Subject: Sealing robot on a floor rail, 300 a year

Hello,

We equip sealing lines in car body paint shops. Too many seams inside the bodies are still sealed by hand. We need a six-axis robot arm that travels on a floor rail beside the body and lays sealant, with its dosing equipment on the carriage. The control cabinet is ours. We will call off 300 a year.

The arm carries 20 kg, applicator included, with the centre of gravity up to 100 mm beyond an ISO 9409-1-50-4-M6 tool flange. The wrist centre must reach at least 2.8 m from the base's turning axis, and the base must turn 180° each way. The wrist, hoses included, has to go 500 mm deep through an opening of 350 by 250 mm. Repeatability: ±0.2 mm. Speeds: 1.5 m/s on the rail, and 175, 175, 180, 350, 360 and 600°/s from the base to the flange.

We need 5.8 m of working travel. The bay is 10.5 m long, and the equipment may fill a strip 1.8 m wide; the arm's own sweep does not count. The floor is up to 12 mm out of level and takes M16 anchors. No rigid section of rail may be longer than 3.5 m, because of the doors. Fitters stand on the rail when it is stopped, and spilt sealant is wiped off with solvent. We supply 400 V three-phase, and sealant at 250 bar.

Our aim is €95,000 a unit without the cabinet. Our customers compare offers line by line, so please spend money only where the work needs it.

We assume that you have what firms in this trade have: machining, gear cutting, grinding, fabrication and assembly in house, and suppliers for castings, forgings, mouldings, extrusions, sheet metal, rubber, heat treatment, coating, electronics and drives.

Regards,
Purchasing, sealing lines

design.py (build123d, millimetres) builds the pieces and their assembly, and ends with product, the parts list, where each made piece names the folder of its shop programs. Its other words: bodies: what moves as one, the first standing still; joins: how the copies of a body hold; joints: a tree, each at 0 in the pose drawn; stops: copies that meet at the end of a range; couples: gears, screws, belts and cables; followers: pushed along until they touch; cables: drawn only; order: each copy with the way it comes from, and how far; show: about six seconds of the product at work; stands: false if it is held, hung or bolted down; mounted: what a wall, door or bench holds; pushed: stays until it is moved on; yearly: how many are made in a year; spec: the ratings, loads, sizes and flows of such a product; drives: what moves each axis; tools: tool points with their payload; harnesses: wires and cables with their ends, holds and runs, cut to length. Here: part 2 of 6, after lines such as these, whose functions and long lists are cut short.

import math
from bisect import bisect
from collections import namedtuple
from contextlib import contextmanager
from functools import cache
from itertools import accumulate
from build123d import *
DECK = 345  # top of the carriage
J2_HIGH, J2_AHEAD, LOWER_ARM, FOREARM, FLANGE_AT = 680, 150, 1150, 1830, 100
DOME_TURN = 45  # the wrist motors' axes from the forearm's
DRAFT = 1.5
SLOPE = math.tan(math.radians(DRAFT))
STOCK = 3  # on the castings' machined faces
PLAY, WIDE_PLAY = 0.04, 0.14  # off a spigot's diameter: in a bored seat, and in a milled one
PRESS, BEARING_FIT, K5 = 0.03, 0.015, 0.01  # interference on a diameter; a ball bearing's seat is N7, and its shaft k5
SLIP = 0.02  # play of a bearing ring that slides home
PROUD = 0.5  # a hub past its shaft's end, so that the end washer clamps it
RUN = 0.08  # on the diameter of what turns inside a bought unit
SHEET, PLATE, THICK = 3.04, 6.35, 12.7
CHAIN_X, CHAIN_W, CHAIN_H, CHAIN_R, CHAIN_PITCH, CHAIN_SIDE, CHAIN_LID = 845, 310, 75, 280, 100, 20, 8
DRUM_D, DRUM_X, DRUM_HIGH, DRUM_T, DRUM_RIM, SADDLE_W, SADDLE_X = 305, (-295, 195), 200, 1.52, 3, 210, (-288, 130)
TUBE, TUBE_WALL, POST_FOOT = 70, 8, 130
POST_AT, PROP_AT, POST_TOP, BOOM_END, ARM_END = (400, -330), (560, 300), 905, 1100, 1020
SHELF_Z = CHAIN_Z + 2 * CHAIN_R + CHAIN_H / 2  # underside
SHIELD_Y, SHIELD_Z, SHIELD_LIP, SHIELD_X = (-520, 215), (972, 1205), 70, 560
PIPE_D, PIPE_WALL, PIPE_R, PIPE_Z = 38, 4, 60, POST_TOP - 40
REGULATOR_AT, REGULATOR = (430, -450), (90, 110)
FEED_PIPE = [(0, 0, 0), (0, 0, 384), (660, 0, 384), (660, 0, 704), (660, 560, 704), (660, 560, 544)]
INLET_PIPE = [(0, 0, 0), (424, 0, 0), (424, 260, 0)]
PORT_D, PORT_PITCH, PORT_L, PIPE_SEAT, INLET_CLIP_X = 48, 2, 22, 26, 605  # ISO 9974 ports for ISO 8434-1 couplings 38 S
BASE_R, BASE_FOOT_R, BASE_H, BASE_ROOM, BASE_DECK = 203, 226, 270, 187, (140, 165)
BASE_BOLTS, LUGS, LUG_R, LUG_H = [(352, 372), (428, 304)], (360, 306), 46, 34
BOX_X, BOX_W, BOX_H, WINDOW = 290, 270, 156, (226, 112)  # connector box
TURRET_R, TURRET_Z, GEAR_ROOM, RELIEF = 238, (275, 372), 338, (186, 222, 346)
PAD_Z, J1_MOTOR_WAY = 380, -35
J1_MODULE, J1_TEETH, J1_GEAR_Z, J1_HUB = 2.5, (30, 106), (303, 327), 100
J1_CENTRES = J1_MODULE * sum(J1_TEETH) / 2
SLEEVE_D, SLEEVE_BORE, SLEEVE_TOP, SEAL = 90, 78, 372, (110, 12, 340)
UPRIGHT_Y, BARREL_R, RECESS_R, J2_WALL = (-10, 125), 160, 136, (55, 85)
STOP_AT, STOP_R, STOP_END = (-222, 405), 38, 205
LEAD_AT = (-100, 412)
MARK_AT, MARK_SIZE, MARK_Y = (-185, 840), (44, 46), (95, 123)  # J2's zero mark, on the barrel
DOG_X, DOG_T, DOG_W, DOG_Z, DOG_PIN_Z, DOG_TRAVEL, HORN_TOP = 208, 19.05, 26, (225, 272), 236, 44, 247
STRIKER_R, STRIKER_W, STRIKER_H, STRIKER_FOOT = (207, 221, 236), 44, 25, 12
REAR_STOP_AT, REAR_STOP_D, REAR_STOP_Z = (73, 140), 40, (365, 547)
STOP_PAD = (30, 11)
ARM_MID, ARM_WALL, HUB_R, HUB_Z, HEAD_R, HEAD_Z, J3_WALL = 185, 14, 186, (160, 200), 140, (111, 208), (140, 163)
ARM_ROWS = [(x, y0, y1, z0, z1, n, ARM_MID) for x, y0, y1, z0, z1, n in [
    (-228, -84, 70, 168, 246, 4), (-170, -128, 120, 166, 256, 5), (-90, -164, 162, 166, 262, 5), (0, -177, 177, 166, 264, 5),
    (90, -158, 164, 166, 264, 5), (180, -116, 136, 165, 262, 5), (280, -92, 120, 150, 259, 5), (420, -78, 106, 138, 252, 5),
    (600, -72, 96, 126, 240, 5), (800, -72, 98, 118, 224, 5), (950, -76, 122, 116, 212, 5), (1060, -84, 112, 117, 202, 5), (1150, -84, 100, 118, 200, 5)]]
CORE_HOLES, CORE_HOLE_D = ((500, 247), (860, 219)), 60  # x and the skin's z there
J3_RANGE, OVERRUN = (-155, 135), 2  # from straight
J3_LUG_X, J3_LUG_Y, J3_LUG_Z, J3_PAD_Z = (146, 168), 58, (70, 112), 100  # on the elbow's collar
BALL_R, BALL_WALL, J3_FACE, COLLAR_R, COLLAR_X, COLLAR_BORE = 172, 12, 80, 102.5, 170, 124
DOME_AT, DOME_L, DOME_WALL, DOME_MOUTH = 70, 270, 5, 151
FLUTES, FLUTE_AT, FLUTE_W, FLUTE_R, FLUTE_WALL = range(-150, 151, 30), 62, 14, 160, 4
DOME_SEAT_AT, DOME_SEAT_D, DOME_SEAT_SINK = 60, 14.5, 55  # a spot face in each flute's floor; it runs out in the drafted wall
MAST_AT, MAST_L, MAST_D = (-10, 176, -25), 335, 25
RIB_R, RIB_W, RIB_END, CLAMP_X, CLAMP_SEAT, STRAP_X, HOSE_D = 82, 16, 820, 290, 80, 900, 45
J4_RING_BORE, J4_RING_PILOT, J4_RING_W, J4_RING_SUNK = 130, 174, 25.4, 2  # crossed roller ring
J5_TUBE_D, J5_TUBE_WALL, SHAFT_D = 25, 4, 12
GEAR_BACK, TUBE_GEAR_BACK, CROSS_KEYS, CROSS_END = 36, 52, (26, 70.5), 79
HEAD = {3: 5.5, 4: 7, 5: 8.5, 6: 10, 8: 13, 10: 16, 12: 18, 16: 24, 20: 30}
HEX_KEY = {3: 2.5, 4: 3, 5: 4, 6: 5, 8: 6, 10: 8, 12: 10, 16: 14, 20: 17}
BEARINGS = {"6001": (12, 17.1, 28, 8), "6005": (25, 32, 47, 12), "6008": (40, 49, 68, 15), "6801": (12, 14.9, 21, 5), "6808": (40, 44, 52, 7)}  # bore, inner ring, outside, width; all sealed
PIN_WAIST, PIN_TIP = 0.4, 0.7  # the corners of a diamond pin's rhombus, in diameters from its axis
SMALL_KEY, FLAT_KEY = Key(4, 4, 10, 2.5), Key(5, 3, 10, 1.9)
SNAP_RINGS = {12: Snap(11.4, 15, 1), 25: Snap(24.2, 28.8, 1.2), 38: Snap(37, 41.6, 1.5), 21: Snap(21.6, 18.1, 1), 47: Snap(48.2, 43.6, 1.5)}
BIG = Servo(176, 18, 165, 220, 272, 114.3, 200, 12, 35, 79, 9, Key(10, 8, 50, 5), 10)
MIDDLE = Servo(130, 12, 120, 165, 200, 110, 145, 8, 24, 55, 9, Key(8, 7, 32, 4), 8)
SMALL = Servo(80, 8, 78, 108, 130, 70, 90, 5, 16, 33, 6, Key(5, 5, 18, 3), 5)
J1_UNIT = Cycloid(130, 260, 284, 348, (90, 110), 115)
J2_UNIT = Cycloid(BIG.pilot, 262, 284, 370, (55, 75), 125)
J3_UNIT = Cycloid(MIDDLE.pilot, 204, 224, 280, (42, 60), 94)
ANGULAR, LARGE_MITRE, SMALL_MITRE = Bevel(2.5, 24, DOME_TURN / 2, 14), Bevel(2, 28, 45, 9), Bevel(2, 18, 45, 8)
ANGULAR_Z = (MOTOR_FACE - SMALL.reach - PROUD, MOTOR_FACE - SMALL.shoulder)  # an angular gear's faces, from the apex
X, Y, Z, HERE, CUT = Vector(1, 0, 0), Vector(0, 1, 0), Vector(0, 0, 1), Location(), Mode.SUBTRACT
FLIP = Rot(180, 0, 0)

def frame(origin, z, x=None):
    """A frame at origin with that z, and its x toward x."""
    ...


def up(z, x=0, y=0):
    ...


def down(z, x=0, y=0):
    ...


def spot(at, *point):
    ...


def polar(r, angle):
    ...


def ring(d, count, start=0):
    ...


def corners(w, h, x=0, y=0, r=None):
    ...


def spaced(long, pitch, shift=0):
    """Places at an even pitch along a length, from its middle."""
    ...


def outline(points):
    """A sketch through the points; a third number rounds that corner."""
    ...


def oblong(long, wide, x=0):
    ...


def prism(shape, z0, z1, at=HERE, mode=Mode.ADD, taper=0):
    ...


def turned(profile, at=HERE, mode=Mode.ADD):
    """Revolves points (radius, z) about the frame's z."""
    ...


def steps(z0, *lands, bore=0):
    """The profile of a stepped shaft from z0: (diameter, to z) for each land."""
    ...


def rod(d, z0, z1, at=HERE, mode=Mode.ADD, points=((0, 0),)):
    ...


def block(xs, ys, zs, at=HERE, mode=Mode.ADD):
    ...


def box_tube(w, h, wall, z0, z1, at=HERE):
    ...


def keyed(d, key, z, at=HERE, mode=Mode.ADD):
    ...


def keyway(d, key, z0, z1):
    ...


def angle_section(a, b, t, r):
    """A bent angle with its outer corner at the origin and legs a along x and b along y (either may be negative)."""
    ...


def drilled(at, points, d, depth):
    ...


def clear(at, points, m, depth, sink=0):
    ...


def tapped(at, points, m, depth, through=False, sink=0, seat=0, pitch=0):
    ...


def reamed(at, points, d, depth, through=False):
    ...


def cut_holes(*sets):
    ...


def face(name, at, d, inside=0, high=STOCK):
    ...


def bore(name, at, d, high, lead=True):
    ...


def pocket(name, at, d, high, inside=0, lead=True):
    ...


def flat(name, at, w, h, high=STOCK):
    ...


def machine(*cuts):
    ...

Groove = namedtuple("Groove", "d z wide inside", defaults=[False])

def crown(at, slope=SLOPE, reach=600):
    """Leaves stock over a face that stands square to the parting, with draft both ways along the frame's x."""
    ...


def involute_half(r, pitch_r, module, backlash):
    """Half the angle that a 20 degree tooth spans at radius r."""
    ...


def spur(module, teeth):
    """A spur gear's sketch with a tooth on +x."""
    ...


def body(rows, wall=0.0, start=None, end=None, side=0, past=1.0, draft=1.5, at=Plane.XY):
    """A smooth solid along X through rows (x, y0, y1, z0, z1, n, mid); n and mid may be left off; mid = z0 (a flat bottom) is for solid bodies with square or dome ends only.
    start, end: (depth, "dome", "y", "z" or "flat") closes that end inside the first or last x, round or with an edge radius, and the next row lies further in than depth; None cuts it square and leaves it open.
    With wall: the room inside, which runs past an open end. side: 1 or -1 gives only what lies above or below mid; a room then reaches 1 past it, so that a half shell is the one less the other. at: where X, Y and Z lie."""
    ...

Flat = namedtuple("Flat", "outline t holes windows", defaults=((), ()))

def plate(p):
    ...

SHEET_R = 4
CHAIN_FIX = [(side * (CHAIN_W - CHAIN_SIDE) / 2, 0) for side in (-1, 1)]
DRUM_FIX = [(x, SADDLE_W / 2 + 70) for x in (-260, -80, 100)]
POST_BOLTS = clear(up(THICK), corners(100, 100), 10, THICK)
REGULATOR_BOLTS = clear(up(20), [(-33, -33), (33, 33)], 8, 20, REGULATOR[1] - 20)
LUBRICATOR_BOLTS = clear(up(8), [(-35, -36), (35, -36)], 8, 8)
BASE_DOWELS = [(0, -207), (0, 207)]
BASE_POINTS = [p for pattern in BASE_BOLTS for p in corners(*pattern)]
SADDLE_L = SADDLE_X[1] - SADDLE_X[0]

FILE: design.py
SADDLE_H = DRUM_HIGH - PLATE - math.sqrt((DRUM_D / 2) ** 2 - (SADDLE_W / 2 - SHEET) ** 2)
SADDLE_SIDE = Flat(corners(SADDLE_L, SADDLE_H, SADDLE_L / 2, SADDLE_H / 2), SHEET)
DRUM_FLOOR = Flat(corners(SADDLE_L + 16, SADDLE_W + 96, sum(SADDLE_X) / 2, 40, 6), PLATE, [clear(up(PLATE), DRUM_FIX, 8, PLATE)])


@cache
def make_saddle_end():
    with BuildPart() as part:
        prism(corners(SADDLE_W - 2 * SHEET, SADDLE_H - 3, 0, (SADDLE_H - 3) / 2), 0, SHEET)
        rod(DRUM_D, 0, SHEET, Pos(0, DRUM_HIGH - PLATE), CUT)
    return part.part


@cache
def make_saddle_side():
    with BuildPart() as part:
        plate(SADDLE_SIDE)
    return part.part


@cache
def make_drum_floor():
    with BuildPart() as part:
        plate(DRUM_FLOOR)
    return part.part


POST_PLATE = Flat(corners(POST_FOOT, POST_FOOT, r=6), THICK, [POST_BOLTS, drilled(up(THICK), [(0, 0)], 20, THICK)])
POST_CAP = Flat(corners(TUBE - 4, TUBE - 4, r=5), SHEET)
POST_L, PROP_L = POST_TOP - DECK - THICK, SHELF_Z - DECK - THICK
BOOM_FROM = POST_AT[0] + TUBE / 2
BOOM_L, CHAIN_ARM_L, SHELF_L = BOOM_END - BOOM_FROM, ARM_END - BOOM_FROM, PROP_AT[1] - POST_AT[1] + 10
SHELF_FROM = POST_AT[1] + TUBE / 2
DOSER_FIX = [(0, -245), (0, 230)]
# The frame's tubes lie along their own z, with their y up.
BOOM_HOLES = [tapped(frame((-TUBE / 2, 0, 0), -X, Z), [(130, 0), (430, 0)], 8, TUBE_WALL, True)]
CHAIN_ARM_TAPS = tapped(frame((0, -TUBE / 2, CHAIN_X - BOOM_FROM), -Y, Z), CHAIN_FIX, 8, TUBE_WALL, True)
LEG_TAP = tapped(frame((0, TUBE / 2, 140), Y, Z), [(0, 0)], 6, TUBE_WALL, True)
SHELF_HOLES = [tapped(frame((0, TUBE / 2, -SHELF_FROM), Y, Z), [(y, x) for x, y in DOSER_FIX], 8, TUBE_WALL, True)]


def frame_tube(long, *holes):
    with BuildPart() as part:
        box_tube(TUBE, TUBE, TUBE_WALL, 0, long)
        if holes:
            cut_holes(*holes)
    return part.part


@cache
def make_post():
    return frame_tube(POST_L)


@cache
def make_shelf_leg():
    return frame_tube(PROP_L, LEG_TAP)


@cache
def make_boom():
    return frame_tube(BOOM_L, *BOOM_HOLES)


@cache
def make_chain_arm():
    return frame_tube(CHAIN_ARM_L, CHAIN_ARM_TAPS)


@cache
def make_shelf():
    return frame_tube(SHELF_L, *SHELF_HOLES)


@cache
def make_post_plate():
    with BuildPart() as part:
        plate(POST_PLATE)
    return part.part


@cache
def make_post_cap():
    with BuildPart() as part:
        plate(POST_CAP)
    return part.part


DOSER_H = SHIELD_Z[0] - SHELF_Z - TUBE
DOSER_AXIS, VALVE_YS = frame((0, 0, 68), Y), (-120, -40, 40)
DOSER_SOCKETS = [frame((x, 220, 172), Y) for x in (0, 42, -42)]  # motor and brake; valves and pressure sensor; encoder
DOSER_BOLTS = clear(up(12), DOSER_FIX, 8, 12)
SHIELD_BOLTS = clear(up(SHEET), [(-42, y) for y in (-170, -20, 130)], 6, SHEET)
SHIELD_SPARES = drilled(frame((0, 0, 0), X), [p for y in (-106, -254) for z in (30, 210) for p in corners(48, 20, y, z)], 5.5, SHEET)  # the lower rows stand clear of the bend
DOSER_TAPS = tapped(up(DOSER_H, SHIELD_X - PROP_AT[0]), SHIELD_BOLTS.points, 6, 14)


@cache
def make_doser_cylinder():
    with BuildPart() as part:
        block((-35, 35), (-265, 250), (0, 12))
        turned([(0, -215), (45, -215), (45, -195), (64, -195, 5), (64, 200, 5), (0, 200)], DOSER_AXIS)
        block((-30, 30), (-190, 190), (120, 136))
        cut_holes(DOSER_BOLTS)
    return part.part


@cache
def make_doser_drive():
    with BuildPart() as part:
        prism(corners(130, DOSER_H - 136, 0, (DOSER_H + 136) / 2, 6), -200, 200, frame((0, 0, 0), -Y))
        for y in VALVE_YS:
            block((-90, -65), (y - 22, y + 22), (146, 190))  # pilot valves
        for d, mouth in zip((23, 12, 12), DOSER_SOCKETS):
            rod(d, -20, 0, mouth)
        cut_holes(DOSER_TAPS)
    return part.part


@cache
def make_shield():
    with BuildPart() as part:
        prism(angle_section(-SHIELD_LIP, SHIELD_Z[1] - SHIELD_Z[0], SHEET, SHEET_R), -SHIELD_Y[1], -SHIELD_Y[0], frame((0, 0, 0), -Y))
        cut_holes(SHIELD_BOLTS, SHIELD_SPARES)
    return part.part


INLET_HIGH = 50
REGULATOR_PORTS = [tapped(at, [(0, 0)], PORT_D, PORT_L + 3, True, pitch=PORT_PITCH) for at in (up(REGULATOR[1]), frame((REGULATOR[0] / 2, 0, INLET_HIGH), X))]
FEED_AT, INLET_AT = (spot(port.at, 0, 0, PIPE_SEAT) for port in REGULATOR_PORTS)


@cache
def make_regulator():
    with BuildPart() as part:
        prism(corners(REGULATOR[0], REGULATOR[0], r=4), 0, REGULATOR[1])
        for port in REGULATOR_PORTS:
            rod(20, -60, 0, port.at, CUT)
        cut_holes(REGULATOR_BOLTS, *REGULATOR_PORTS)
    return part.part


@cache
def make_stud_coupling():
    """Its stud seals on the port's face; the nut draws a cutting ring onto the pipe."""
    with BuildPart() as part:
        turned(steps(-PORT_L, (PORT_D, 0), (55, 3), (50, PIPE_SEAT)))
        prism(ring(63.5, 6), 3, 18)
        prism(ring(69.3, 6), PIPE_SEAT - 4, PIPE_SEAT + 24)
        turned(steps(-PORT_L, (PIPE_D - 2 * PIPE_WALL, PIPE_SEAT), (PIPE_D, PIPE_SEAT + 24)), mode=CUT)
    return part.part


def pipe(points):
    with BuildPart() as part:
        with BuildLine() as path:
            FilletPolyline(points, radius=PIPE_R)
        with BuildSketch(Plane(points[0], z_dir=Vector(points[1]))):
            Circle(PIPE_D / 2)
            Circle(PIPE_D / 2 - PIPE_WALL, mode=CUT)
        sweep(path=path.wire())
    return part.part


@cache
def make_feed_pipe():
    return pipe(FEED_PIPE)


@cache
def make_inlet_pipe():
    return pipe(INLET_PIPE)


UNION = (-24, 46)


@cache
def make_pipe_union():
    """Cutting-ring union with a hose tail, from the pipe's end."""
    with BuildPart() as part:
        prism(ring(63.5, 6), UNION[0], 12)
        rod(46, 12, UNION[1])
        turned(steps(UNION[0], (PIPE_D, 0), (25, UNION[1])), mode=CUT)
    return part.part


STUD, CLAMP_REACH, CABLE_REACH = 10, 45, 40


def ring_clamp(inside, reach, wide, m, open_side=False):
    """A clamp on a threaded stud along -z, round what runs along x."""
    with BuildPart() as part:
        turned(steps(-STUD, (m, 0), (20, reach - inside / 2 - 2)))
        turned(steps(-wide / 2, (inside + 20, -wide / 2 + 6), (inside + 14, wide / 2 - 6), (inside + 20, wide / 2), bore=inside), frame((0, 0, reach), X))
        if open_side:
            block((-wide, wide), (0, inside), (reach - inside / 2, reach + inside / 2), mode=CUT)
    return part.part


@cache
def make_pipe_clip():
    return ring_clamp(PIPE_D, POST_AT[1] - TUBE / 2 - REGULATOR_AT[1], 36, 8, True)


@cache
def make_inlet_clip():
    return ring_clamp(PIPE_D, INLET_HIGH, 36, 8)


GREASE_OUTLETS = [(x, 0) for x in spaced(140, 20)]  # six guide blocks, and the rack


@cache
def make_lubricator():
    with BuildPart() as part:
        prism(corners(100, 74, 0, -13, 6), 0, 8)
        block((-20, 20), (-15, 15), (8, 65))
        prism(corners(150, 44, r=4), 65, 115)
        rod(12, 115, 150, points=GREASE_OUTLETS)
        turned([(0, 75), (14, 75), (14, 110), (28, 110), (28, 185, 8), (0, 185)], frame((0, 0, 90), -X))  # 125 ml cartridge
        cut_holes(LUBRICATOR_BOLTS)
    return part.part


# ================================================================ motors, reducers, gears and bearings
GLANDS = {3: (4, 2.3), 1.5: (2, 1.15)}  # an O-ring groove's width and depth, by the cord
PILOT_RING, J1_RING, CASE_RING, J3_RING, SLEEVE_RING = ((inside, 3) for inside in (118, 140, 288, 228, 96))  # bore and cord
CAP_RING, J5_RING, J6_RING, CARTRIDGE_RING, WRIST_RING, ADAPTER_RING = ((inside, 1.5) for inside in (28, 46, 54, 67, 71, 77))


def groove(size, at):
    wide, deep = GLANDS[size[1]]
    turned(corners(wide, deep, sum(size) / 2, -deep / 2), at, CUT)


def pilot_groove(d, z):
    """For an O-ring round a spigot, with its middle at z."""
    wide, deep = GLANDS[1.5]
    return Groove(d - 2 * deep, z - wide / 2, wide)


@cache
def make_o_ring(size):
    with BuildPart() as part:
        Torus(sum(size) / 2, size[1] / 2)
    return part.part


@cache
def make_snap_ring(d):
    snap = SNAP_RINGS[d]
    with BuildPart() as part:
        turned(steps(0, (max(snap[:2]), snap.t), bore=min(snap[:2])))
        block((-d, 0), (-d / 16, d / 16), (0, snap.t), mode=CUT)
    return part.part


# The gear case, the wrist's gear room and the tilt housing are each sealed, and half filled with semi-fluid EP gear grease, NLGI 00.
# Each has two ports: the grease is changed by pumping it in at one until it comes out clean at the other.
PLUG_Z = (-8.5, -0.5)


def grease_port(at, wall):
    return tapped(at, [(0, 0)], 10, wall, True, pitch=1)


@cache
def make_grease_plug():
    with BuildPart() as part:
        rod(10, *PLUG_Z)
        prism(ring(5.8, 6), -4.5, 0, mode=CUT)
    return part.part


@cache
def make_screw(m, long):
    with BuildPart() as part:
        turned([(0, -long), (m / 2 - 0.5, -long), (m / 2, 0.5 - long), (m / 2, 0), (HEAD[m] / 2, 0), (HEAD[m] / 2, 0.9 * m), (HEAD[m] / 2 - 0.1 * m, m), (0, m)])
        prism(ring(HEX_KEY[m] / math.cos(math.pi / 6), 6), 0.45 * m, m, mode=CUT)
    return part.part


@cache
def make_washer(inside, outside, t):
    with BuildPart() as part:
        turned(steps(0, (outside, t), bore=inside))
    return part.part


@cache
def make_dowel(d, long):
    with BuildPart() as part:
        rod(d, 0, long)
        chamfer(part.edges().filter_by(GeomType.CIRCLE), d / 10)
    return part.part


@cache
def make_diamond_pin(d, long):
    """A round shank that is pressed in, a neck, and a head that is ground away to two lands, which face along y."""
    with BuildPart() as part:
        turned(steps(0, (d + PRESS, 0.4 * long), (0.8 * d, long / 2), (d - SLIP, long)))
        ends = part.edges().filter_by(GeomType.CIRCLE).sort_by(Axis.Z)
        chamfer([ends[0], ends[-1]], d / 10)
        with BuildSketch(up(long / 2)):
            Circle(d)
            Polygon((PIN_WAIST * d, 0), (0, PIN_TIP * d), (-PIN_WAIST * d, 0), (0, -PIN_TIP * d), mode=CUT)
        extrude(amount=long / 2, mode=CUT)
    return part.part


@cache
def make_key(key):
    with BuildPart() as part:
        prism(oblong(key.long, key.wide), 0, key.high)
    return part.part


@cache
def make_inner_ring(number):
    inside, race, _, wide = BEARINGS[number]
    with BuildPart() as part:
        turned([(race / 2, 0), (race / 2, wide), *bored(inside, 0, wide, 0.3)])
    return part.part


@cache
def make_outer_ring(number):
    _, race, outside, wide = BEARINGS[number]
    with BuildPart() as part:
        turned([((race + RUN) / 2, 0), ((race + RUN) / 2, wide), *((outside - r, z) for r, z in bored(outside, 0, wide, 0.3))])
    return part.part


@cache
def make_grease_nipple():
    with BuildPart() as part:
        turned(steps(-8, (10, 0), (5, 9), (6.5, 13)))
        prism(ring(12.7, 6), 0, 5)
    return part.part


@cache
def make_blanking_plug():
    with BuildPart() as part:
        turned(steps(-STUD, (10, 0), (20, 5)))
        prism(ring(5.8, 6), 0, 5, mode=CUT)
    return part.part


def motor_bolts(m):
    return clear(down(-m.flange), ring(m.circle, 4, 45), m.screw, m.flange)


def motor_taps(m, at, depth, through=False):
    return tapped(at * FLIP, ring(m.circle, 4, 45), m.screw, depth, through)


def motor_tip(m):
    return tapped(up(m.reach), [(0, 0)], m.tip, 2.2 * m.tip)


def motor_sockets(m):
    """The mouths of the power and encoder sockets, which face +x."""
    return (m.frame * 0.6, 0, -(m.stator + m.brake) / 2), (m.frame * 0.45, 0, -(m.brake + m.encoder) / 2)


@cache
def make_motor_stator(m):
    """Flange face on z = 0, shaft toward +z; the corners are fluted for the screws."""
    half, flute = m.frame / 2, m.circle / 2 * math.sqrt(0.5) - HEAD[m.screw] / 2 - 2
    side = [(half, -flute), (half, flute), (flute, flute, HEAD[m.screw] / 2)]
    with BuildPart() as part:
        prism(corners(m.frame, m.frame, r=m.frame / 10), -m.flange, 0)
        rod(m.pilot - PLAY, 0, 3)
        prism([(x * c - y * s, x * s + y * c, *r) for c, s in ((1, 0), (0, 1), (-1, 0), (0, -1)) for x, y, *r in side], -m.stator, -m.flange)
        turned(steps(-m.stator, (m.shaft + 5 + RUN, 12 - m.stator), (half + 2, -m.flange - 8), (m.shaft + 5 + RUN, 3)), mode=CUT)
        groove(WRIST_RING if m is SMALL else PILOT_RING, HERE)
        cut_holes(motor_bolts(m))
    return part.part


@cache
def make_motor_rotor(m):
    with BuildPart() as part:
        turned(steps(-m.brake - 10, (8, 8 - m.brake), (m.frame / 2, 14 - m.brake), (m.shaft + 5, 12 + RUN - m.stator), (m.frame / 2, -m.flange - 8 - RUN),
                     (m.shaft + 5, m.shoulder), (m.shaft, m.reach)))
        keyed(m.shaft, m.key, m.reach - 4 - m.key.long / 2)
        cut_holes(motor_tip(m))
    return part.part


@cache
def make_motor_brake(m):
    half, cut = m.frame / 2, m.frame * 0.3
    with BuildPart() as part:
        prism([(x * c - y * s, x * s + y * c) for c, s in ((1, 0), (0, 1), (-1, 0), (0, -1)) for x, y in ((half, cut - half), (half, half - cut))], -m.brake, -m.stator)
        rod(min(28, m.frame / 4), -m.frame / 8, 0, frame(motor_sockets(m)[0], X))
        turned(steps(-m.brake, (10, 7.5 - m.brake), (half + 2, 14.5 - m.brake), (m.shaft + 7, -m.stator)), mode=CUT)
    return part.part


@cache
def make_motor_encoder(m):
    with BuildPart() as part:
        turned([(0, -m.encoder), (m.frame * 0.28, -m.encoder, 5), (m.frame * 0.31, -m.brake), (0, -m.brake)])
        rod(16, -m.frame / 4, 0, frame(motor_sockets(m)[1], X))
        rod(9, -m.brake - 11, -m.brake, mode=CUT)
    return part.part


def round_the_motor(r):
    return [polar(r, 90 * k + a) for k in range(4) for a in (-20, 0, 20)]


CASE_BOLTS = {J1_UNIT: clear(down(J1_UNIT.faces[0]), [polar(162, a - J1_MOTOR_WAY) for a in range(30, 331, 20)], 12, 20),
              J2_UNIT: clear(down(J2_UNIT.faces[0]), ring(344, 18), 12, 20),
              J3_UNIT: clear(down(J3_UNIT.faces[0]), ring(256, 12, 15), 10, 18)}
CARRIER_TAPS = {J1_UNIT: tapped(FLIP, ring(216, 10), 16, 26), J2_UNIT: tapped(FLIP, round_the_motor(118), 12, 24), J3_UNIT: tapped(FLIP, round_the_motor(88), 10, 20)}
# A spigot centres each flange and each carrier, one diamond pin clocks it, and the screws' grip carries its torque
UNIT_PIN_DEEP, SEAT_PIN_DEEP = 13, 12  # the pin is pressed home in one blind hole, and the other shuts it in
CASE_DOWELS = {u: reamed(up(u.faces[1]), [polar(r, a)], 10, UNIT_PIN_DEEP) for u, r, a in ((J1_UNIT, 162, J1_MOTOR_WAY - 80), (J2_UNIT, 172, 10), (J3_UNIT, 128, 90))}
CARRIER_DOWELS = {u: reamed(FLIP, [polar(r, a)], 10, UNIT_PIN_DEEP) for u, r, a in ((J1_UNIT, 108, 90), (J2_UNIT, 120, 45), (J3_UNIT, 91, 45))}


def mating(dowels, seat):
    """The holes that face a unit's dowels, where the unit stands on seat."""
    return dowels._replace(at=seat * dowels.at * FLIP, points=[(x, -y) for x, y in dowels.points], depth=SEAT_PIN_DEEP)


SLEEVE_BOLTS = clear(down(-8), ring(110, 4, 45), 5, 8)
SLEEVE_TAPS = tapped(down(-6), SLEEVE_BOLTS.points, 5, 10)
SLEEVE_PILOT = 94
INPUT_D, DISCS_AT = {J1_UNIT: 132, J2_UNIT: 56, J3_UNIT: 42}, 80


@cache
def make_reducer_case(u):
    with BuildPart() as part:
        turned(steps(6, (u.case - WIDE_PLAY, u.faces[0]), (u.flange, u.faces[1]), (u.case - WIDE_PLAY, u.long)))
        turned(steps(0, (u.carrier + RUN, 32 - RUN), (u.carrier + 11, 40 + RUN), (u.carrier + RUN, DISCS_AT + RUN)), mode=CUT)
        back = u.long if u is J1_UNIT else u.long - 4  # J1 shares the turret's grease; the others are closed and keep their own
        rod(INPUT_D[u] + RUN, DISCS_AT, back, mode=CUT)
        rod(36, DISCS_AT, back, mode=CUT, points=ring((u.carrier + INPUT_D[u]) / 2, 3))
        if u is not J1_UNIT:
            for side in (-1, 1):  # grease nipple and vent
                rod(6.5, u.flange / 2 - 1, u.flange / 2 + 12, frame((0, 0, sum(u.faces) / 2), Y * side))
        groove(J3_RING if u is J3_UNIT else CASE_RING, up(u.faces[1]))
        cut_holes(CASE_BOLTS[u], CASE_DOWELS[u])
    return part.part


@cache
def make_reducer_carrier(u):
    d = INPUT_D[u]
    with BuildPart() as part:
        turned(steps(-6, (u.spigot - PLAY, 0), (u.carrier, 32), (u.carrier + 10, 40), (u.carrier, DISCS_AT)))
        turned(steps(-6, (SLEEVE_PILOT if u is J1_UNIT else d + 2, 9), (d + RUN, 70 - RUN), (d + 11, DISCS_AT)), mode=CUT)
        groove(J1_RING if u is J1_UNIT else PILOT_RING, FLIP)
        if u is J1_UNIT:
            groove(SLEEVE_RING, SLEEVE_TAPS.at)
        cut_holes(CARRIER_TAPS[u], CARRIER_DOWELS[u], *[SLEEVE_TAPS] * (u is J1_UNIT))
    return part.part


@cache
def make_reducer_input(u, m, wall):
    with BuildPart() as part:
        turned(steps(m.shoulder - wall, (INPUT_D[u], 70), (INPUT_D[u] + 10, DISCS_AT)))
        rod(m.shaft, -wall, m.reach - wall + 1, mode=CUT)
        keyway(m.shaft, m.key, -wall, m.reach - wall)
    return part.part


J1_GEAR_W, J1_GEAR_SEAT = J1_GEAR_Z[1] - J1_GEAR_Z[0], J1_GEAR_Z[0] - BASE_DECK[1]
J1_GEAR_BOLTS = clear(up(J1_GEAR_W), ring(117, 8), 6, J1_GEAR_W)
J1_INPUT_TAPS = tapped(up(J1_GEAR_SEAT), J1_GEAR_BOLTS.points, 6, 14)


@cache
def make_j1_reducer_input():
    d = INPUT_D[J1_UNIT]
    with BuildPart() as part:
        turned(steps(11, (d, 70), (d + 10, DISCS_AT), (d, J1_GEAR_SEAT), (J1_HUB - PLAY, J1_GEAR_SEAT + 10), bore=SLEEVE_D + 3))
        cut_holes(J1_INPUT_TAPS)
    return part.part


def bevel_gear(g, front, back, hub, hole, key, tight=True):
    """A straight bevel gear with its apex at the origin and a tooth on +x; hub: the lands behind the teeth; tight: bored for a press fit."""
    r, cone = g.module * g.teeth / 2, math.radians(g.cone)
    far = r / math.sin(cone)

    def on_cone(distance, height):
        rise = height * g.module * distance / far
        return distance * math.sin(cone) + rise * math.cos(cone), distance * math.cos(cone) - rise * math.sin(cone)

    flank = []
    for height in (-1.25, -0.35, 0.35, 1.1):
        radius, z = on_cone(far, height)
        half = involute_half(radius / math.cos(cone), r / math.cos(cone), g.module, 0.12) / math.cos(cone)
        flank.append((radius / z, math.degrees(half)))
    star = [polar(v, 360 * k / g.teeth + side * a) for k in range(g.teeth) for side in (-1, 1) for v, a in flank[::-side]]
    toe, heel = on_cone(far - g.face, -1.8), on_cone(far, -1.8)
    with BuildPart() as part:
        turned([(0, toe[1]), toe, on_cone(far - g.face, 1), on_cone(far, 1), heel, (0, heel[1])])
        loft([up(z) * outline([(x * z, y * z) for x, y in star]) for z in (toe[1] - 5, heel[1] + 1)], ruled=True, mode=Mode.INTERSECT)
        turned(steps(heel[1], *hub, (max(17, hole + 6), back)))
        if front < toe[1]:
            rod(hole + 6, front, toe[1])
        else:
            rod(hole + 6, 0, front, mode=CUT)
        rod(hole - PRESS * tight, 0, back, mode=CUT)
        keyway(hole, key, 0, back)
    return part.part


@cache
def make_angular_gear(hole, key):
    return bevel_gear(ANGULAR, *ANGULAR_Z, [(48, ANGULAR_Z[1] - 1)], hole, key, key is not SMALL.key)


@cache
def make_small_mitre_gear():
    return bevel_gear(SMALL_MITRE, 14, GEAR_BACK, [(22, GEAR_BACK - 1)], SHAFT_D, SMALL_KEY)


@cache
def make_large_mitre_gear():
    return bevel_gear(LARGE_MITRE, 14, GEAR_BACK, [(30, GEAR_BACK - 1)], SHAFT_D, SMALL_KEY)


@cache
def make_tube_mitre_gear():
    return bevel_gear(LARGE_MITRE, 25, TUBE_GEAR_BACK, [(38, TUBE_GEAR_BACK - 1)], J5_TUBE_D, FLAT_KEY)


# ================================================================ base and J1
BASE_SEAT = up(BASE_DECK[1])
PLATE_AT = frame((BOX_X - SLOPE * (BOX_H / 2 + STOCK), 0, BOX_H / 2), (1, 0, SLOPE))
PANEL_T = 4.76
PLATE_BOLTS = clear(up(PANEL_T), corners(WINDOW[0] + 18, WINDOW[1] - 6), 6, PANEL_T)
BASE_FEET = clear(up(LUG_H - 2), BASE_POINTS, 16, LUG_H - 2, 12)
BASE_DECK_BOLTS = clear(down(BASE_DECK[0] + 2), CARRIER_TAPS[J1_UNIT].points, 16, BASE_DECK[1] - BASE_DECK[0] - 2, 3)
BASE_CLAMP_TAP = tapped(down(BASE_DECK[0] + 1, 136), [(0, 0)], 6, 12, sink=2, seat=24)
BASE_DRAINS = drilled(down(BASE_DECK[0]), ring(320, 4, 45), 8.5, 21)
DOG_SEAT, DOG_FOOT, DOG_PIN = frame((DOG_X, 0, 0), X), 20, (12, 140)
DOG_GUIDE_BOLTS = clear(frame((0, BOX_H + DOG_FOOT, DOG_T / 2), Y), [(x, 0) for x in (-120, -102, 102, 120)], 10, DOG_FOOT)
J1_PIN_HOLE = mating(CARRIER_DOWELS[J1_UNIT], BASE_SEAT)
BASE_HOLES = [BASE_FEET, BASE_DECK_BOLTS, BASE_DRAINS, BASE_CLAMP_TAP, reamed(FLIP, BASE_DOWELS, 12, 17), tapped(PLATE_AT, PLATE_BOLTS.points, 6, 14),
              J1_PIN_HOLE, tapped(DOG_SEAT * DOG_GUIDE_BOLTS.at * up(-DOG_FOOT), DOG_GUIDE_BOLTS.points, 10, 16),
              *(tapped(Rot(0, 0, a) * frame((BASE_R + 2, 0, 212), X), [(0, 0)], 10, 8) for a in range(45, 316, 10))]  # for the user's zone cams
BASE_CUTS = [face("underside", FLIP, 660, 380), face("reducer seat", BASE_SEAT, 276, J1_UNIT.spigot - 6), bore("reducer pilot", up(BASE_DECK[0] - 1), J1_UNIT.spigot, 26)]


@cache
def base_blank():
    with BuildPart() as part:
        turned([(0, -STOCK), (BASE_FOOT_R + 1, -STOCK), (BASE_FOOT_R, 28, 20), (BASE_R + 6, 70, 100), (BASE_R, BASE_H, 3), (0, BASE_H)])
        for x, y in corners(*LUGS):
            prism(corners(2 * LUG_R + 40, 2 * LUG_R + 20, x, y, LUG_R - 10), -STOCK, LUG_H, taper=3)
        prism(corners(180, BOX_W + 4, BOX_X - 90, 0, 10), -STOCK, BOX_H, taper=DRAFT)
    return part.part


@cache
def base_room():
    low, high, hole = BASE_DECK[0], BASE_DECK[1] + STOCK, J1_UNIT.spigot / 2 - STOCK
    with BuildPart() as part:
        turned([(0, -40), (BASE_ROOM + 4, -40), (BASE_ROOM + 7, -STOCK), (BASE_ROOM, low, 12), (hole, low), (hole, high), (132, high), (135, high - 8),
                (BASE_ROOM, high - 8, 12), (BASE_ROOM, BASE_H), (BASE_ROOM - 3, BASE_H + 35), (0, BASE_H + 35)])
        prism(corners(*WINDOW, r=14), -170, 20, PLATE_AT)
    return part.part


@cache
def make_base():
    with BuildPart() as part:
        add(base_blank())
        add(base_room(), mode=CUT)
        machine(*BASE_CUTS)
        cut_holes(*BASE_HOLES)
    return part.part


DOG_GAP, HORN_X = DOG_TRAVEL + DOG_W / 2, 90
DOG_GUIDE_OUTLINE = [(130, BOX_H), (130, BOX_H + DOG_FOOT), (HORN_X, BOX_H + DOG_FOOT, 3), (HORN_X, HORN_TOP, 3), (DOG_GAP, HORN_TOP), (DOG_GAP, DOG_Z[0] - 0.3)]
DOG_GUIDE = Flat([(side * x, *rest) for side in (1, -1) for x, *rest in DOG_GUIDE_OUTLINE[::side]], DOG_T,
                 [DOG_GUIDE_BOLTS, *(reamed(frame((side * HORN_X, DOG_PIN_Z, DOG_T / 2), X * side), [(0, 0)], DOG_PIN[0], HORN_X - DOG_GAP, True) for side in (1, -1))])

DOG_BAR = (DOG_W, 19)
DOG_EYE = drilled(frame((DOG_W / 2, 0, DOG_PIN_Z), X), [(0, 0)], DOG_PIN[0] + 0.2, DOG_W)


@cache
def make_dog_guide():
    with BuildPart() as part:
        plate(DOG_GUIDE)
    return part.part


@cache
def make_stop_dog():
    """J1's hard stop. The turret's striker pushes it along its pin to either horn of the guide, so that J1 makes a full turn."""
    with BuildPart() as part:
        prism(corners(*DOG_BAR), *DOG_Z)
        cut_holes(DOG_EYE)
    return part.part


SLEEVE_Z = BASE_DECK[1] - 6
SLEEVE = [(SLEEVE_BORE / 2 + 2, -8), (62, -8), (62, 0), (SLEEVE_PILOT / 2 - PLAY, 0), (SLEEVE_PILOT / 2 - PLAY, 10), (SLEEVE_D / 2, 13), (SLEEVE_D / 2, SLEEVE_TOP - SLEEVE_Z - 3),
          (SLEEVE_D / 2 - 1, SLEEVE_TOP - SLEEVE_Z), (SLEEVE_BORE / 2 + 2, SLEEVE_TOP - SLEEVE_Z), (SLEEVE_BORE / 2, SLEEVE_TOP - SLEEVE_Z - 2), (SLEEVE_BORE / 2, -6)]


@cache
def make_cable_sleeve():
    with BuildPart() as part:
        turned(SLEEVE)
        cut_holes(SLEEVE_BOLTS)
    return part.part


def bored(d, z0, z1, lead=0.5):
    """The inner side of a turned profile, from z1 back to z0, with a lead-in at each end."""
    return [(d / 2 + lead, z1), (d / 2, z1 - lead), (d / 2, z0 + lead), (d / 2 + lead, z0)]


J1_TIPS = [J1_MODULE * (teeth / 2 + 1) for teeth in J1_TEETH]
J1_PINION_W, J1_PINION_L = 28, BIG.reach - BIG.shoulder + PROUD
J1_GEAR = [(J1_TIPS[1], 0), (J1_TIPS[1], J1_GEAR_W), *bored(J1_HUB, 0, J1_GEAR_W)]
J1_PINION = [(J1_TIPS[0], 0), (J1_TIPS[0], J1_PINION_W), (28, J1_PINION_W), (28, J1_PINION_L), *bored(BIG.shaft + 0.02, 0, J1_PINION_L)]


def hobbed(blank, teeth, wide):
    turned([(min(r, J1_MODULE * (teeth / 2 - 2)), z) for r, z in blank])
    with BuildSketch() as rim:
        add(spur(J1_MODULE, teeth))
        Circle(J1_MODULE * (teeth / 2 - 3), mode=CUT)
    extrude(rim.sketch, wide, dir=Z)


@cache
def make_j1_centre_gear():
    with BuildPart() as part:
        hobbed(J1_GEAR, J1_TEETH[1], J1_GEAR_W)
        cut_holes(J1_GEAR_BOLTS)
    return part.part


@cache
def make_j1_pinion():
    with BuildPart() as part:
        hobbed(J1_PINION, J1_TEETH[0], J1_PINION_W)
        keyway(BIG.shaft, BIG.key, 0, J1_PINION_L)
    return part.part


SOCKET_ATS, SOCKET_CUT = [(-58, 27), (-58, -27)], (82, 35)  # heavy-duty housing, size 16 B
SOCKET_BOLTS = clear(up(4), corners(103, 32), 4, 4)
BOARD, BOARD_AT, BOARD_T, STANDOFF = (96, 96), (56, 0), 1.6, 12
BOARD_BOLTS = drilled(up(BOARD_T), corners(BOARD[0] - 10, BOARD[1] - 10), 3.2, BOARD_T)
CELL_HOLDER_AT = (10, -16)
CELL_HOLDER_HOLES = drilled(up(BOARD_T, *CELL_HOLDER_AT), [(0, 23.7), (24, 23.7)], 3.45, BOARD_T)  # Keystone 2479
CONNECTOR_PLATE = Flat(corners(BOX_W - 6, BOX_H - 8, r=6), PANEL_T,
                       [PLATE_BOLTS, *(tapped(up(PANEL_T, *at), SOCKET_BOLTS.points, 4, PANEL_T, True) for at in SOCKET_ATS), tapped(up(PANEL_T, *BOARD_AT), BOARD_BOLTS.points, 3, PANEL_T, True)],
                       [corners(*SOCKET_CUT, *at, 3) for at in SOCKET_ATS])


@cache
def make_connector_plate():
    with BuildPart() as part:
        plate(CONNECTOR_PLATE)
    return part.part


SOCKET_H, SOCKET_BACK = 28, 14


@cache
def make_base_socket():
    with BuildPart() as part:
        prism(corners(113, 43, r=4), 0, 4)
        prism(corners(93, 43, r=4), 4, SOCKET_H)
        prism(corners(SOCKET_CUT[0] - 2, SOCKET_CUT[1] - 2, r=3), -SOCKET_BACK, 0)
        cut_holes(SOCKET_BOLTS)
    return part.part


@cache
def make_backup_board():
    with BuildPart() as part:
        prism(corners(*BOARD), 0, BOARD_T)
        cut_holes(BOARD_BOLTS, CELL_HOLDER_HOLES)
    return part.part


STANDOFF_TAP = tapped(up(STANDOFF), [(0, 0)], 3, 7)


@cache
def make_standoff():
    with BuildPart() as part:
        prism(ring(6.35, 6), 0, STANDOFF)
        rod(3, -4, 0)
        cut_holes(STANDOFF_TAP)
    return part.part


# ================================================================ turret
J1_MOTOR_XY = polar(J1_CENTRES, J1_MOTOR_WAY)
J1_MOTOR = frame((*J1_MOTOR_XY, PAD_Z), -Z, Y)
J2_AXIS = frame((-J2_AHEAD, 0, J2_HIGH), Y, -Z)
SIDE = frame((0, 0, 0), -Y)  # x and z of the turret, seen from the motor's side
PAD = (corners(190, 34, J1_MOTOR_XY[0], PAD_Z - 9), (-190, 135))
LEG = [(-304, 650), (-262, 520), (-200, 360), (-62, 360), (-62, 520), (0, 650)]
LEG_POCKET = [(-205, 505, 15), (-170, 392, 15), (-84, 392, 15), (-84, 505, 15)]
BUTTRESS, BUTTRESS_Y = [(-80, 360), (90, 360), (28, 480), (4, 670), (-80, 560)], (64, 117)
STOP_FROM = 80
STOP_SEAT = frame((STOP_AT[0], STOP_END - 18, STOP_AT[1]), (-1, 0.04, 1), Y) * up(STOP_R - 7)
LEAD_SEAT = frame((LEAD_AT[0] - 18, UPRIGHT_Y[0] + 2, LEAD_AT[1]), -Y)
LEAD_BOLTS = clear(up(4), corners(38, 38), 4, 4)
STAY_T = 7.94
STAY_BOLTS = clear(up(STAY_T), [(35, 0), (65, 0)], 8, STAY_T)
J1_STAY, J2_STAY = up(PAD_Z, 70, 25), frame((125, 310, PAD_Z), Z, -Y)
J2_STAY_BOLTS = clear(up(STAY_T), [(195, 0), (235, 0)], 8, STAY_T)
SKIRT_WAY, SKIRT_SPAN, SKIRT_Z = 165, 80, (250, 306)
SKIRT_SEATS = [Rot(0, 0, a) * frame((TURRET_R, 0, 293), X) for a in (-32, 0, 32)]
TURRET_GREASE = tapped(up(TURRET_Z[1] - 5, -30, -110), [(0, 0)], 10, TURRET_Z[1] - 5 - GEAR_ROOM, True, 4, 20, 1)
TURRET_VENT = tapped(up(TURRET_Z[1] - 5, 10, -90), [(0, 0)], 10, TURRET_GREASE.depth, True, 4, 22)  # opened while greasing
TURRET_EYES = tapped(up(TURRET_Z[1] - 3), [(-10, -204), (-130, 157)], 10, TURRET_Z[1] - 3 - RELIEF[2], True)  # for lifting eyes
J2_CARRIER_BOLTS = clear(J2_AXIS * down(J2_WALL[0]), CARRIER_TAPS[J2_UNIT].points, 12, J2_WALL[1] - J2_WALL[0])
LEAD_WAY = frame((-55, 38, 470), X)
STRIKER_SEAT = frame((0, 0, TURRET_Z[0]), -Z, -X)
STRIKER_BOLTS = clear(up(STRIKER_FOOT), [(229, y) for y in (-15, 0, 15)], 8, STRIKER_FOOT)
REAR_STOP_SEAT = up(REAR_STOP_Z[0], *REAR_STOP_AT)
J2_PIN_HOLE = mating(CARRIER_DOWELS[J2_UNIT], J2_AXIS * up(J2_WALL[1]))
TURRET_HOLES = [tapped(down(TURRET_Z[0]), CASE_BOLTS[J1_UNIT].points, 12, 24), motor_taps(BIG, J1_MOTOR, 21), J2_CARRIER_BOLTS,
                motor_taps(BIG, J2_AXIS * up(J2_WALL[0]), J2_WALL[1] - J2_WALL[0], True),
                tapped(J1_STAY, STAY_BOLTS.points, 8, 16), tapped(J2_STAY, J2_STAY_BOLTS.points, 8, 16),
                tapped(LEAD_SEAT, LEAD_BOLTS.points, 4, 10), drilled(LEAD_SEAT, [(0, 0)], 24, 26), drilled(LEAD_WAY, [(0, 0)], 24, 34),
                mating(CASE_DOWELS[J1_UNIT], BASE_SEAT), J2_PIN_HOLE,
                tapped(STRIKER_SEAT, STRIKER_BOLTS.points, 8, 20), tapped(REAR_STOP_SEAT, [(0, 0)], 12, 24),
                tapped(STOP_SEAT, [(0, 0)], 10, 16), TURRET_GREASE, TURRET_VENT, TURRET_EYES,
                *(tapped(Rot(0, 0, SKIRT_WAY) * at, [(0, 0)], 6, 18, True) for at in SKIRT_SEATS)]
TURRET_CUTS = [face("J1 flange seat", down(TURRET_Z[0]), 2 * TURRET_R + 4, J1_UNIT.case - 6, 6), bore("J1 pilot", down(TURRET_Z[0] + 8), J1_UNIT.case, 8),
               flat("motor pad", up(PAD_Z, J1_MOTOR_XY[0], -66), 196, 254, 8), flat("stay pad", up(PAD_Z, J1_MOTOR_XY[0] + 22, 90), 152, 96, 8),
               flat("flat for the vise", up(TURRET_Z[1] - 7, 0, TURRET_R - 22) * Rot(0, 0, 180), 310, 60, 3), face("stop post seat", REAR_STOP_SEAT, REAR_STOP_D + 3, 0, 24),
               pocket("J1 motor pilot", up(PAD_Z - 14, *J1_MOTOR_XY), BIG.pilot, 14), pocket("seal seat", down(SEAL[2] + SEAL[1]), SEAL[0], SEAL[2] + SEAL[1] - GEAR_ROOM, SLEEVE_D + 6),
               face("J2 motor seat", J2_AXIS * down(J2_WALL[0]), 2 * RECESS_R - 12, BIG.pilot - 6),
               face("J2 reducer seat", J2_AXIS * up(J2_WALL[1]), J2_UNIT.carrier + 6, BIG.pilot - 6), bore("J2 pilot", J2_AXIS * up(J2_WALL[0] - 1), BIG.pilot, 31)]


def from_parting(shape, z0, z1, at=HERE):
    """A prism with draft both ways from z = 0."""
    for z in (z0, z1):
        prism(shape, 0, z, at, taper=DRAFT)


@cache
def turret_blank():
    near, far = UPRIGHT_Y
    with BuildPart() as part:
        turned([(0, 260), (TURRET_R, 260), (TURRET_R, 312), (TURRET_R - 3, 316), (TURRET_R - 3, 346), (TURRET_R, 350), (TURRET_R, 362), (TURRET_R - 12, 374), (0, 374)])
        crown(frame((0, 0, TURRET_Z[1]), Z, Y))
        crown(frame((0, 0, TURRET_Z[0] - 5.9), -Z, Y), 0.018)
        from_parting(PAD[0], -PAD[1][1], -PAD[1][0], SIDE)
        from_parting(LEG, 4 - far, -near - 2, SIDE)
        prism(BUTTRESS, -BUTTRESS_Y[0], -BUTTRESS_Y[1], SIDE, taper=DRAFT)
        turned([(0, near), (BARREL_R - 3, near, 4), (BARREL_R + 1, 0), (BARREL_R - 2, far), (0, far)], J2_AXIS)
        turned([(0, STOP_FROM), (STOP_R + 2, STOP_FROM), (STOP_R - 1, STOP_END, 3), (0, STOP_END)], frame((STOP_AT[0], 0, STOP_AT[1]), Y))
        prism(corners(*MARK_SIZE, *MARK_AT, 8), -MARK_Y[0], -MARK_Y[1], SIDE, taper=DRAFT)
        block((-55, 30), (-STOP_R, STOP_R), (0, 20), STOP_SEAT, CUT)
        prism(LEG_POCKET, -far, -16, SIDE, CUT, 2)
    return part.part


@cache
def turret_room():
    with BuildPart() as part:
        turned([(RELIEF[0], 250), (RELIEF[1], 250), (RELIEF[1], RELIEF[2], 10), (RELIEF[0], RELIEF[2], 10)])
        rod(140, 240, PAD_Z, Pos(*J1_MOTOR_XY), CUT)
        turned(steps(230, (2 * RELIEF[1], 255), (J1_UNIT.case - 2 * STOCK, GEAR_ROOM), (SLEEVE_D + 6, 420)))
        rod(BIG.pilot - 2 * STOCK, TURRET_Z[0] + 10, PAD_Z - 13, Pos(*J1_MOTOR_XY))
    return part.part


@cache
def shoulder_room():
    low, high, hole, pocket = J2_WALL[0] - STOCK, J2_WALL[1] + STOCK, BIG.pilot / 2 - STOCK, J2_UNIT.case / 2 + 4
    with BuildPart() as part:
        turned([(0, -45), (RECESS_R - 2, -45), (RECESS_R, UPRIGHT_Y[0] + 1), (RECESS_R - 2, low, 3), (hole, low), (hole, high), (pocket, high, 3),
                (pocket + 1, UPRIGHT_Y[1] - 1), (pocket - 1, UPRIGHT_Y[1] + 35), (0, UPRIGHT_Y[1] + 35)], J2_AXIS)
    return part.part


@cache
def make_turret():
    with BuildPart() as part:
        add(turret_blank())
        add([turret_room(), shoulder_room()], mode=CUT)
        machine(*TURRET_CUTS)
        cut_holes(*TURRET_HOLES)
    return part.part


SKIRT_BOLTS = [clear(at * up(SHEET), [(0, 0)], 6, SHEET + 1) for at in SKIRT_SEATS]


@cache
def make_turret_skirt():
    with BuildPart() as part:
        section = outline(corners(SHEET, SKIRT_Z[1] - SKIRT_Z[0], TURRET_R + SHEET / 2, sum(SKIRT_Z) / 2))
        revolve(Rot(0, 0, -SKIRT_SPAN / 2) * (Plane.XZ * section), Axis.Z, SKIRT_SPAN)
        cut_holes(*SKIRT_BOLTS)
    return part.part


@cache
def make_stop_pad():
    with BuildPart() as part:
        turned([(0, -12), (5, -12), (5, 0), (STOP_PAD[0] / 2, 0), (STOP_PAD[0] / 2, STOP_PAD[1], 3), (0, STOP_PAD[1])])
    return part.part


@cache
def make_striker():
    inner, step, outer = STRIKER_R
    with BuildPart() as part:
        prism([(inner, 0), (outer, 0), (outer, STRIKER_FOOT), (step, STRIKER_FOOT), (step, STRIKER_H), (inner, STRIKER_H)], -STRIKER_W / 2, STRIKER_W / 2, SIDE)
        cut_holes(STRIKER_BOLTS)
    return part.part


REAR_STOP_L = REAR_STOP_Z[1] - REAR_STOP_Z[0]
STOP_POST_HOLES = [tapped(up(REAR_STOP_L), [(0, 0)], 10, 16), tapped(down(0), [(0, 0)], 12, 24)]


@cache
def make_stop_post():
    """J2's rear stop: the lug over the shoulder comes down on its pad."""
    with BuildPart() as part:
        rod(REAR_STOP_D, 0, REAR_STOP_L)
        cut_holes(*STOP_POST_HOLES)
    return part.part


STAY_W, STAY_R, STAY_FEET, J1_STAY_H = 30, 12, (82, 255), 240
J2_STAY_TIP = (-190, 110)  # along the turret's x, and up
J1_STAY_TAP = tapped(frame((0, 0, J1_STAY_H - 18), -X, Z), [(0, 0)], 6, STAY_T, True)
J2_STAY_TAP = tapped(frame((0, *J2_STAY_TIP), -X, (0, -0.5, 1)), [(0, 0)], 6, STAY_T, True)
J2_STAY_BLADE = [(25, 40), (25, 90), (J2_STAY_TIP[0] + 20, J2_STAY_TIP[1] + 25), (J2_STAY_TIP[0] - 25, J2_STAY_TIP[1] + 25), (J2_STAY_TIP[0] - 25, J2_STAY_TIP[1] - 25), (-25, 50), (-25, 40)]


@cache
def make_j1_cable_stay():
    with BuildPart() as part:
        prism(angle_section(STAY_FEET[0], J1_STAY_H, STAY_T, STAY_R), -STAY_W / 2, STAY_W / 2, SIDE)
        cut_holes(STAY_BOLTS, J1_STAY_TAP)
    return part.part


@cache
def make_j2_cable_stay():
    with BuildPart() as part:
        prism(angle_section(STAY_FEET[1], 40, STAY_T, STAY_R), -25, 25, SIDE)
        prism(J2_STAY_BLADE, 0, STAY_T, frame((0, 0, 0), X))
        cut_holes(J2_STAY_BOLTS, J2_STAY_TAP)
    return part.part


@cache
def make_lead_socket():
    with BuildPart() as part:
        prism(corners(52, 52, r=5), 0, 4)
        turned(steps(-8, (23, 0), (28, 16)))
        cut_holes(LEAD_BOLTS)
    return part.part


LEAD_PLUG_L = 58


@cache
def make_lead_plug():
    with BuildPart() as part:
        turned([(14, 5), (20, 5), (20, 34, 3), (14, 38), (12, LEAD_PLUG_L), (0, LEAD_PLUG_L), (0, 16), (14, 16)])
    return part.part


@cache
def make_cable_clamp(inside):
    return ring_clamp(inside, CABLE_REACH, 22, 6)


@cache
def make_hose_clamp():
    return ring_clamp(HOSE_D, CLAMP_REACH, 48, 10)


HOSE_POST_L = 80
HOSE_POST_TAP = tapped(up(HOSE_POST_L), [(0, 0)], 10, 14)


@cache
def make_hose_post():
    with BuildPart() as part:
        prism(ring(22, 6), 0, HOSE_POST_L)
        rod(10, -14, 0)
        cut_holes(HOSE_POST_TAP)
    return part.part


CLAMP_POST_L = 50
CLAMP_POST_TAP = tapped(up(CLAMP_POST_L), [(0, 0)], 6, 12)


@cache
def make_clamp_post():
    with BuildPart() as part:
        prism(ring(15, 6), 0, CLAMP_POST_L)
        rod(6, -STUD, 0)
        cut_holes(CLAMP_POST_TAP)
    return part.part


# ================================================================ lower arm
J3_AXIS = Pos(LOWER_ARM, 0)
J3_CARRIER_BOLTS = clear(J3_AXIS * up(J3_WALL[1]), CARRIER_TAPS[J3_UNIT].points, 10, J3_WALL[1] - J3_WALL[0])
ARM_CABLE_SEATS = [frame((330, 30, 254), Z), frame((640, 93, 185), Y), frame((950, 30, 208), Z, Y)]
ARM_HOSE_SEATS = [frame((470, 99, 200), Y), frame((930, 116, 172), Y)]
J3_STOP_SEATS = [J3_AXIS * Rot(0, 0, end + side * OVERRUN) * frame((sum(J3_LUG_X) / 2, side * (J3_LUG_Y + STOP_PAD[1]), J3_PAD_Z), (0, -side, -SLOPE)) for side, end in zip((-1, 1), J3_RANGE)]
J3_STOP_TAIL, J3_STOP_Z = 215, (88, 128)
J3_PIN_HOLE = mating(CARRIER_DOWELS[J3_UNIT], J3_AXIS * down(J3_WALL[0]))
ARM_HOLES = [tapped(down(HUB_Z[0]), CASE_BOLTS[J2_UNIT].points, 12, 24), J3_CARRIER_BOLTS, motor_taps(MIDDLE, J3_AXIS * down(J3_WALL[1]), J3_WALL[1] - J3_WALL[0], True),
             mating(CASE_DOWELS[J2_UNIT], up(J2_WALL[1])), J3_PIN_HOLE, *(tapped(at, [(0, 0)], 10, 14) for at in J3_STOP_SEATS),
             *(tapped(at, [(0, 0)], m, 16, True, 8, 24) for m, seats in ((6, ARM_CABLE_SEATS), (10, ARM_HOSE_SEATS)) for at in seats)]
ARM_CUTS = [face("J2 flange seat", down(HUB_Z[0]), 2 * HUB_R + 4, J2_UNIT.case - 6), bore("J2 pilot", down(HUB_Z[0] + 53), J2_UNIT.case, 53),
            face("J3 reducer seat", J3_AXIS * down(J3_WALL[0]), J3_UNIT.carrier + 6, MIDDLE.pilot - 6), bore("J3 pilot", J3_AXIS * down(J3_WALL[1] + 4), MIDDLE.pilot, 27),
            face("J3 motor seat", J3_AXIS * up(J3_WALL[1]), 200, MIDDLE.pilot), *(bore("core hole", up(z - 20, x, 12), CORE_HOLE_D, 26) for x, z in CORE_HOLES)]
MARK_BOSSES, MARK_BOSS_Z = [(223, 30), (223, 100)], 140  # zero mark and stop lug over the shoulder


@cache
def lower_arm_blank():
    tail = [spot(J3_AXIS, *polar(J3_STOP_TAIL, sum(J3_RANGE) / 2 + 180 + a)) for a in (6, -6)]
    with BuildPart() as stop:  # J3's stop lug, with a pad on each side
        sides = [[spot(at, x, 0) for x in (-17, 17)] for at in J3_STOP_SEATS]
        lug = outline([(p.X, p.Y) for p in (*sides[0], *tail, *sides[1][::-1])]).wire()
        loft([up(z) * Face(lug.offset_2d((z - J3_PAD_Z) * SLOPE, Kind.INTERSECTION)) for z in J3_STOP_Z], ruled=True)
    with BuildPart() as part:
        add(body(ARM_ROWS, start=(16, "flat")))
        turned([(0, HUB_Z[0] - STOCK), (HUB_R - 1, HUB_Z[0] - STOCK), (HUB_R, ARM_MID - 1), (HUB_R - 1, HUB_Z[1] + 14, 12), (0, HUB_Z[1] + 14)])
        turned([(0, HEAD_Z[0]), (HEAD_R - 2, HEAD_Z[0], 4), (HEAD_R, ARM_MID - 1), (HEAD_R - 1, HEAD_Z[1], 16), (0, HEAD_Z[1])], J3_AXIS)
        for x, y in MARK_BOSSES:
            prism(oblong(50, 34), 180, MARK_BOSS_Z, Pos(x, y), taper=4)
        add(stop.part)
    return part.part


@cache
def lower_arm_room():
    with BuildPart() as part:
        add(body([*ARM_ROWS[:-2], (1025, *ARM_ROWS[-2][1:])], ARM_WALL, start=(16, "flat"), end=(16, "flat")))
        rod(2 * HUB_R - 6, HUB_Z[0] - 20, HUB_Z[1], mode=CUT)
        mouth = J2_UNIT.case / 2 - STOCK
        turned([(0, HUB_Z[0] - 40), (mouth - 2, HUB_Z[0] - 40), (mouth, HUB_Z[0]), (mouth, HUB_Z[1] + 16), (0, HUB_Z[1] + 16)])
        for x, z in CORE_HOLES:
            turned([(0, z - 40), (CORE_HOLE_D / 2 - 2, z - 40), (CORE_HOLE_D / 2 - 4, z + 35), (0, z + 35)], Pos(x, 12))
    return part.part


@cache
def arm_head_room():
    low, high, hole, pocket = J3_WALL[0] - STOCK, J3_WALL[1] + STOCK, MIDDLE.pilot / 2 - STOCK, J3_UNIT.case / 2 + 5
    with BuildPart() as part:
        turned([(0, HEAD_Z[0] - 30), (pocket - 1, HEAD_Z[0] - 30), (pocket + 1, HEAD_Z[0] + 1), (pocket, low, 3), (hole, low), (hole, high), (pocket, high, 8),
                (pocket + 2, HEAD_Z[1] - 1), (pocket, HEAD_Z[1] + 30), (0, HEAD_Z[1] + 30)], J3_AXIS)
    return part.part


@cache
def make_lower_arm():
    with BuildPart() as part:
        add(lower_arm_blank())
        add([lower_arm_room(), arm_head_room()], mode=CUT)
        machine(*ARM_CUTS)
        cut_holes(*ARM_HOLES)
    return part.part


@cache
def make_core_plug():
    with BuildPart() as part:
        rod(CORE_HOLE_D + 2 * PRESS, -13, -3)
        rod(CORE_HOLE_D - 4, -11, -3, mode=CUT)
    return part.part


# ================================================================ elbow
ALONG = frame((0, 0, 0), X)  # z along the forearm, x up
DOME_WAY = Vector(-math.cos(math.radians(DOME_TURN)), 0, -math.sin(math.radians(DOME_TURN)))
SLANT = frame((0, 0, 0), DOME_WAY, X)  # z along the dome, x forward
DOME_BOLTS = clear(up(DOME_SEAT_AT), [polar(FLUTE_R, a) for a in FLUTES], 6, DOME_SEAT_AT, DOME_SEAT_SINK)._replace(seat=DOME_SEAT_D)
MAST_SEAT = frame(MAST_AT, Y)
MAST_BOLTS = clear(up(PLATE), ring(54, 4, 45), 6, PLATE)
GLAND_SEAT = frame((0, 0, 0), (-0.45, 0.87, 0.2)) * up(BALL_R - 3)
GLAND_D, GLAND_BORE = 32, 16
J4_BOLTS = clear(up(J4_RING_W - J4_RING_SUNK - 7), ring(190, 12, 15), 6, J4_RING_W - 7, 7)
ELBOW_PADS = [frame((0, 0, 0), v) * up(BALL_R - 2) for v in ((0.72, 0, -0.69), (0.2, -0.95, -0.1))]  # for equipment
ELBOW_HOLES = [tapped(up(J3_FACE), CASE_BOLTS[J3_UNIT].points, 10, 20), tapped(SLANT * up(DOME_AT), DOME_BOLTS.points, 6, 12), tapped(ALONG * up(COLLAR_X), J4_BOLTS.points, 6, 18),
               mating(CASE_DOWELS[J3_UNIT], down(J3_WALL[0])),
               tapped(MAST_SEAT, MAST_BOLTS.points, 6, 12), tapped(GLAND_SEAT, [(0, 0)], GLAND_D, 14, True, 11, 44, 1.5), *(tapped(at, [(0, 0)], 10, 12, True, 3, 22) for at in ELBOW_PADS)]
ELBOW_CUTS = [face("J3 flange seat", up(J3_FACE), J3_UNIT.flange + 4, J3_UNIT.case - 6, COLLAR_R - J3_FACE), bore("J3 pilot", up(J3_FACE - 36), J3_UNIT.case, 36),
              face("dome seat", SLANT * up(DOME_AT), 2 * BALL_R + 4, 250, 7),
              face("J4 seat", ALONG * up(COLLAR_X), 2 * COLLAR_R + 4, COLLAR_BORE - 6, 6), bore("J4 pilot", ALONG * up(COLLAR_X - 36), COLLAR_BORE, 36)]
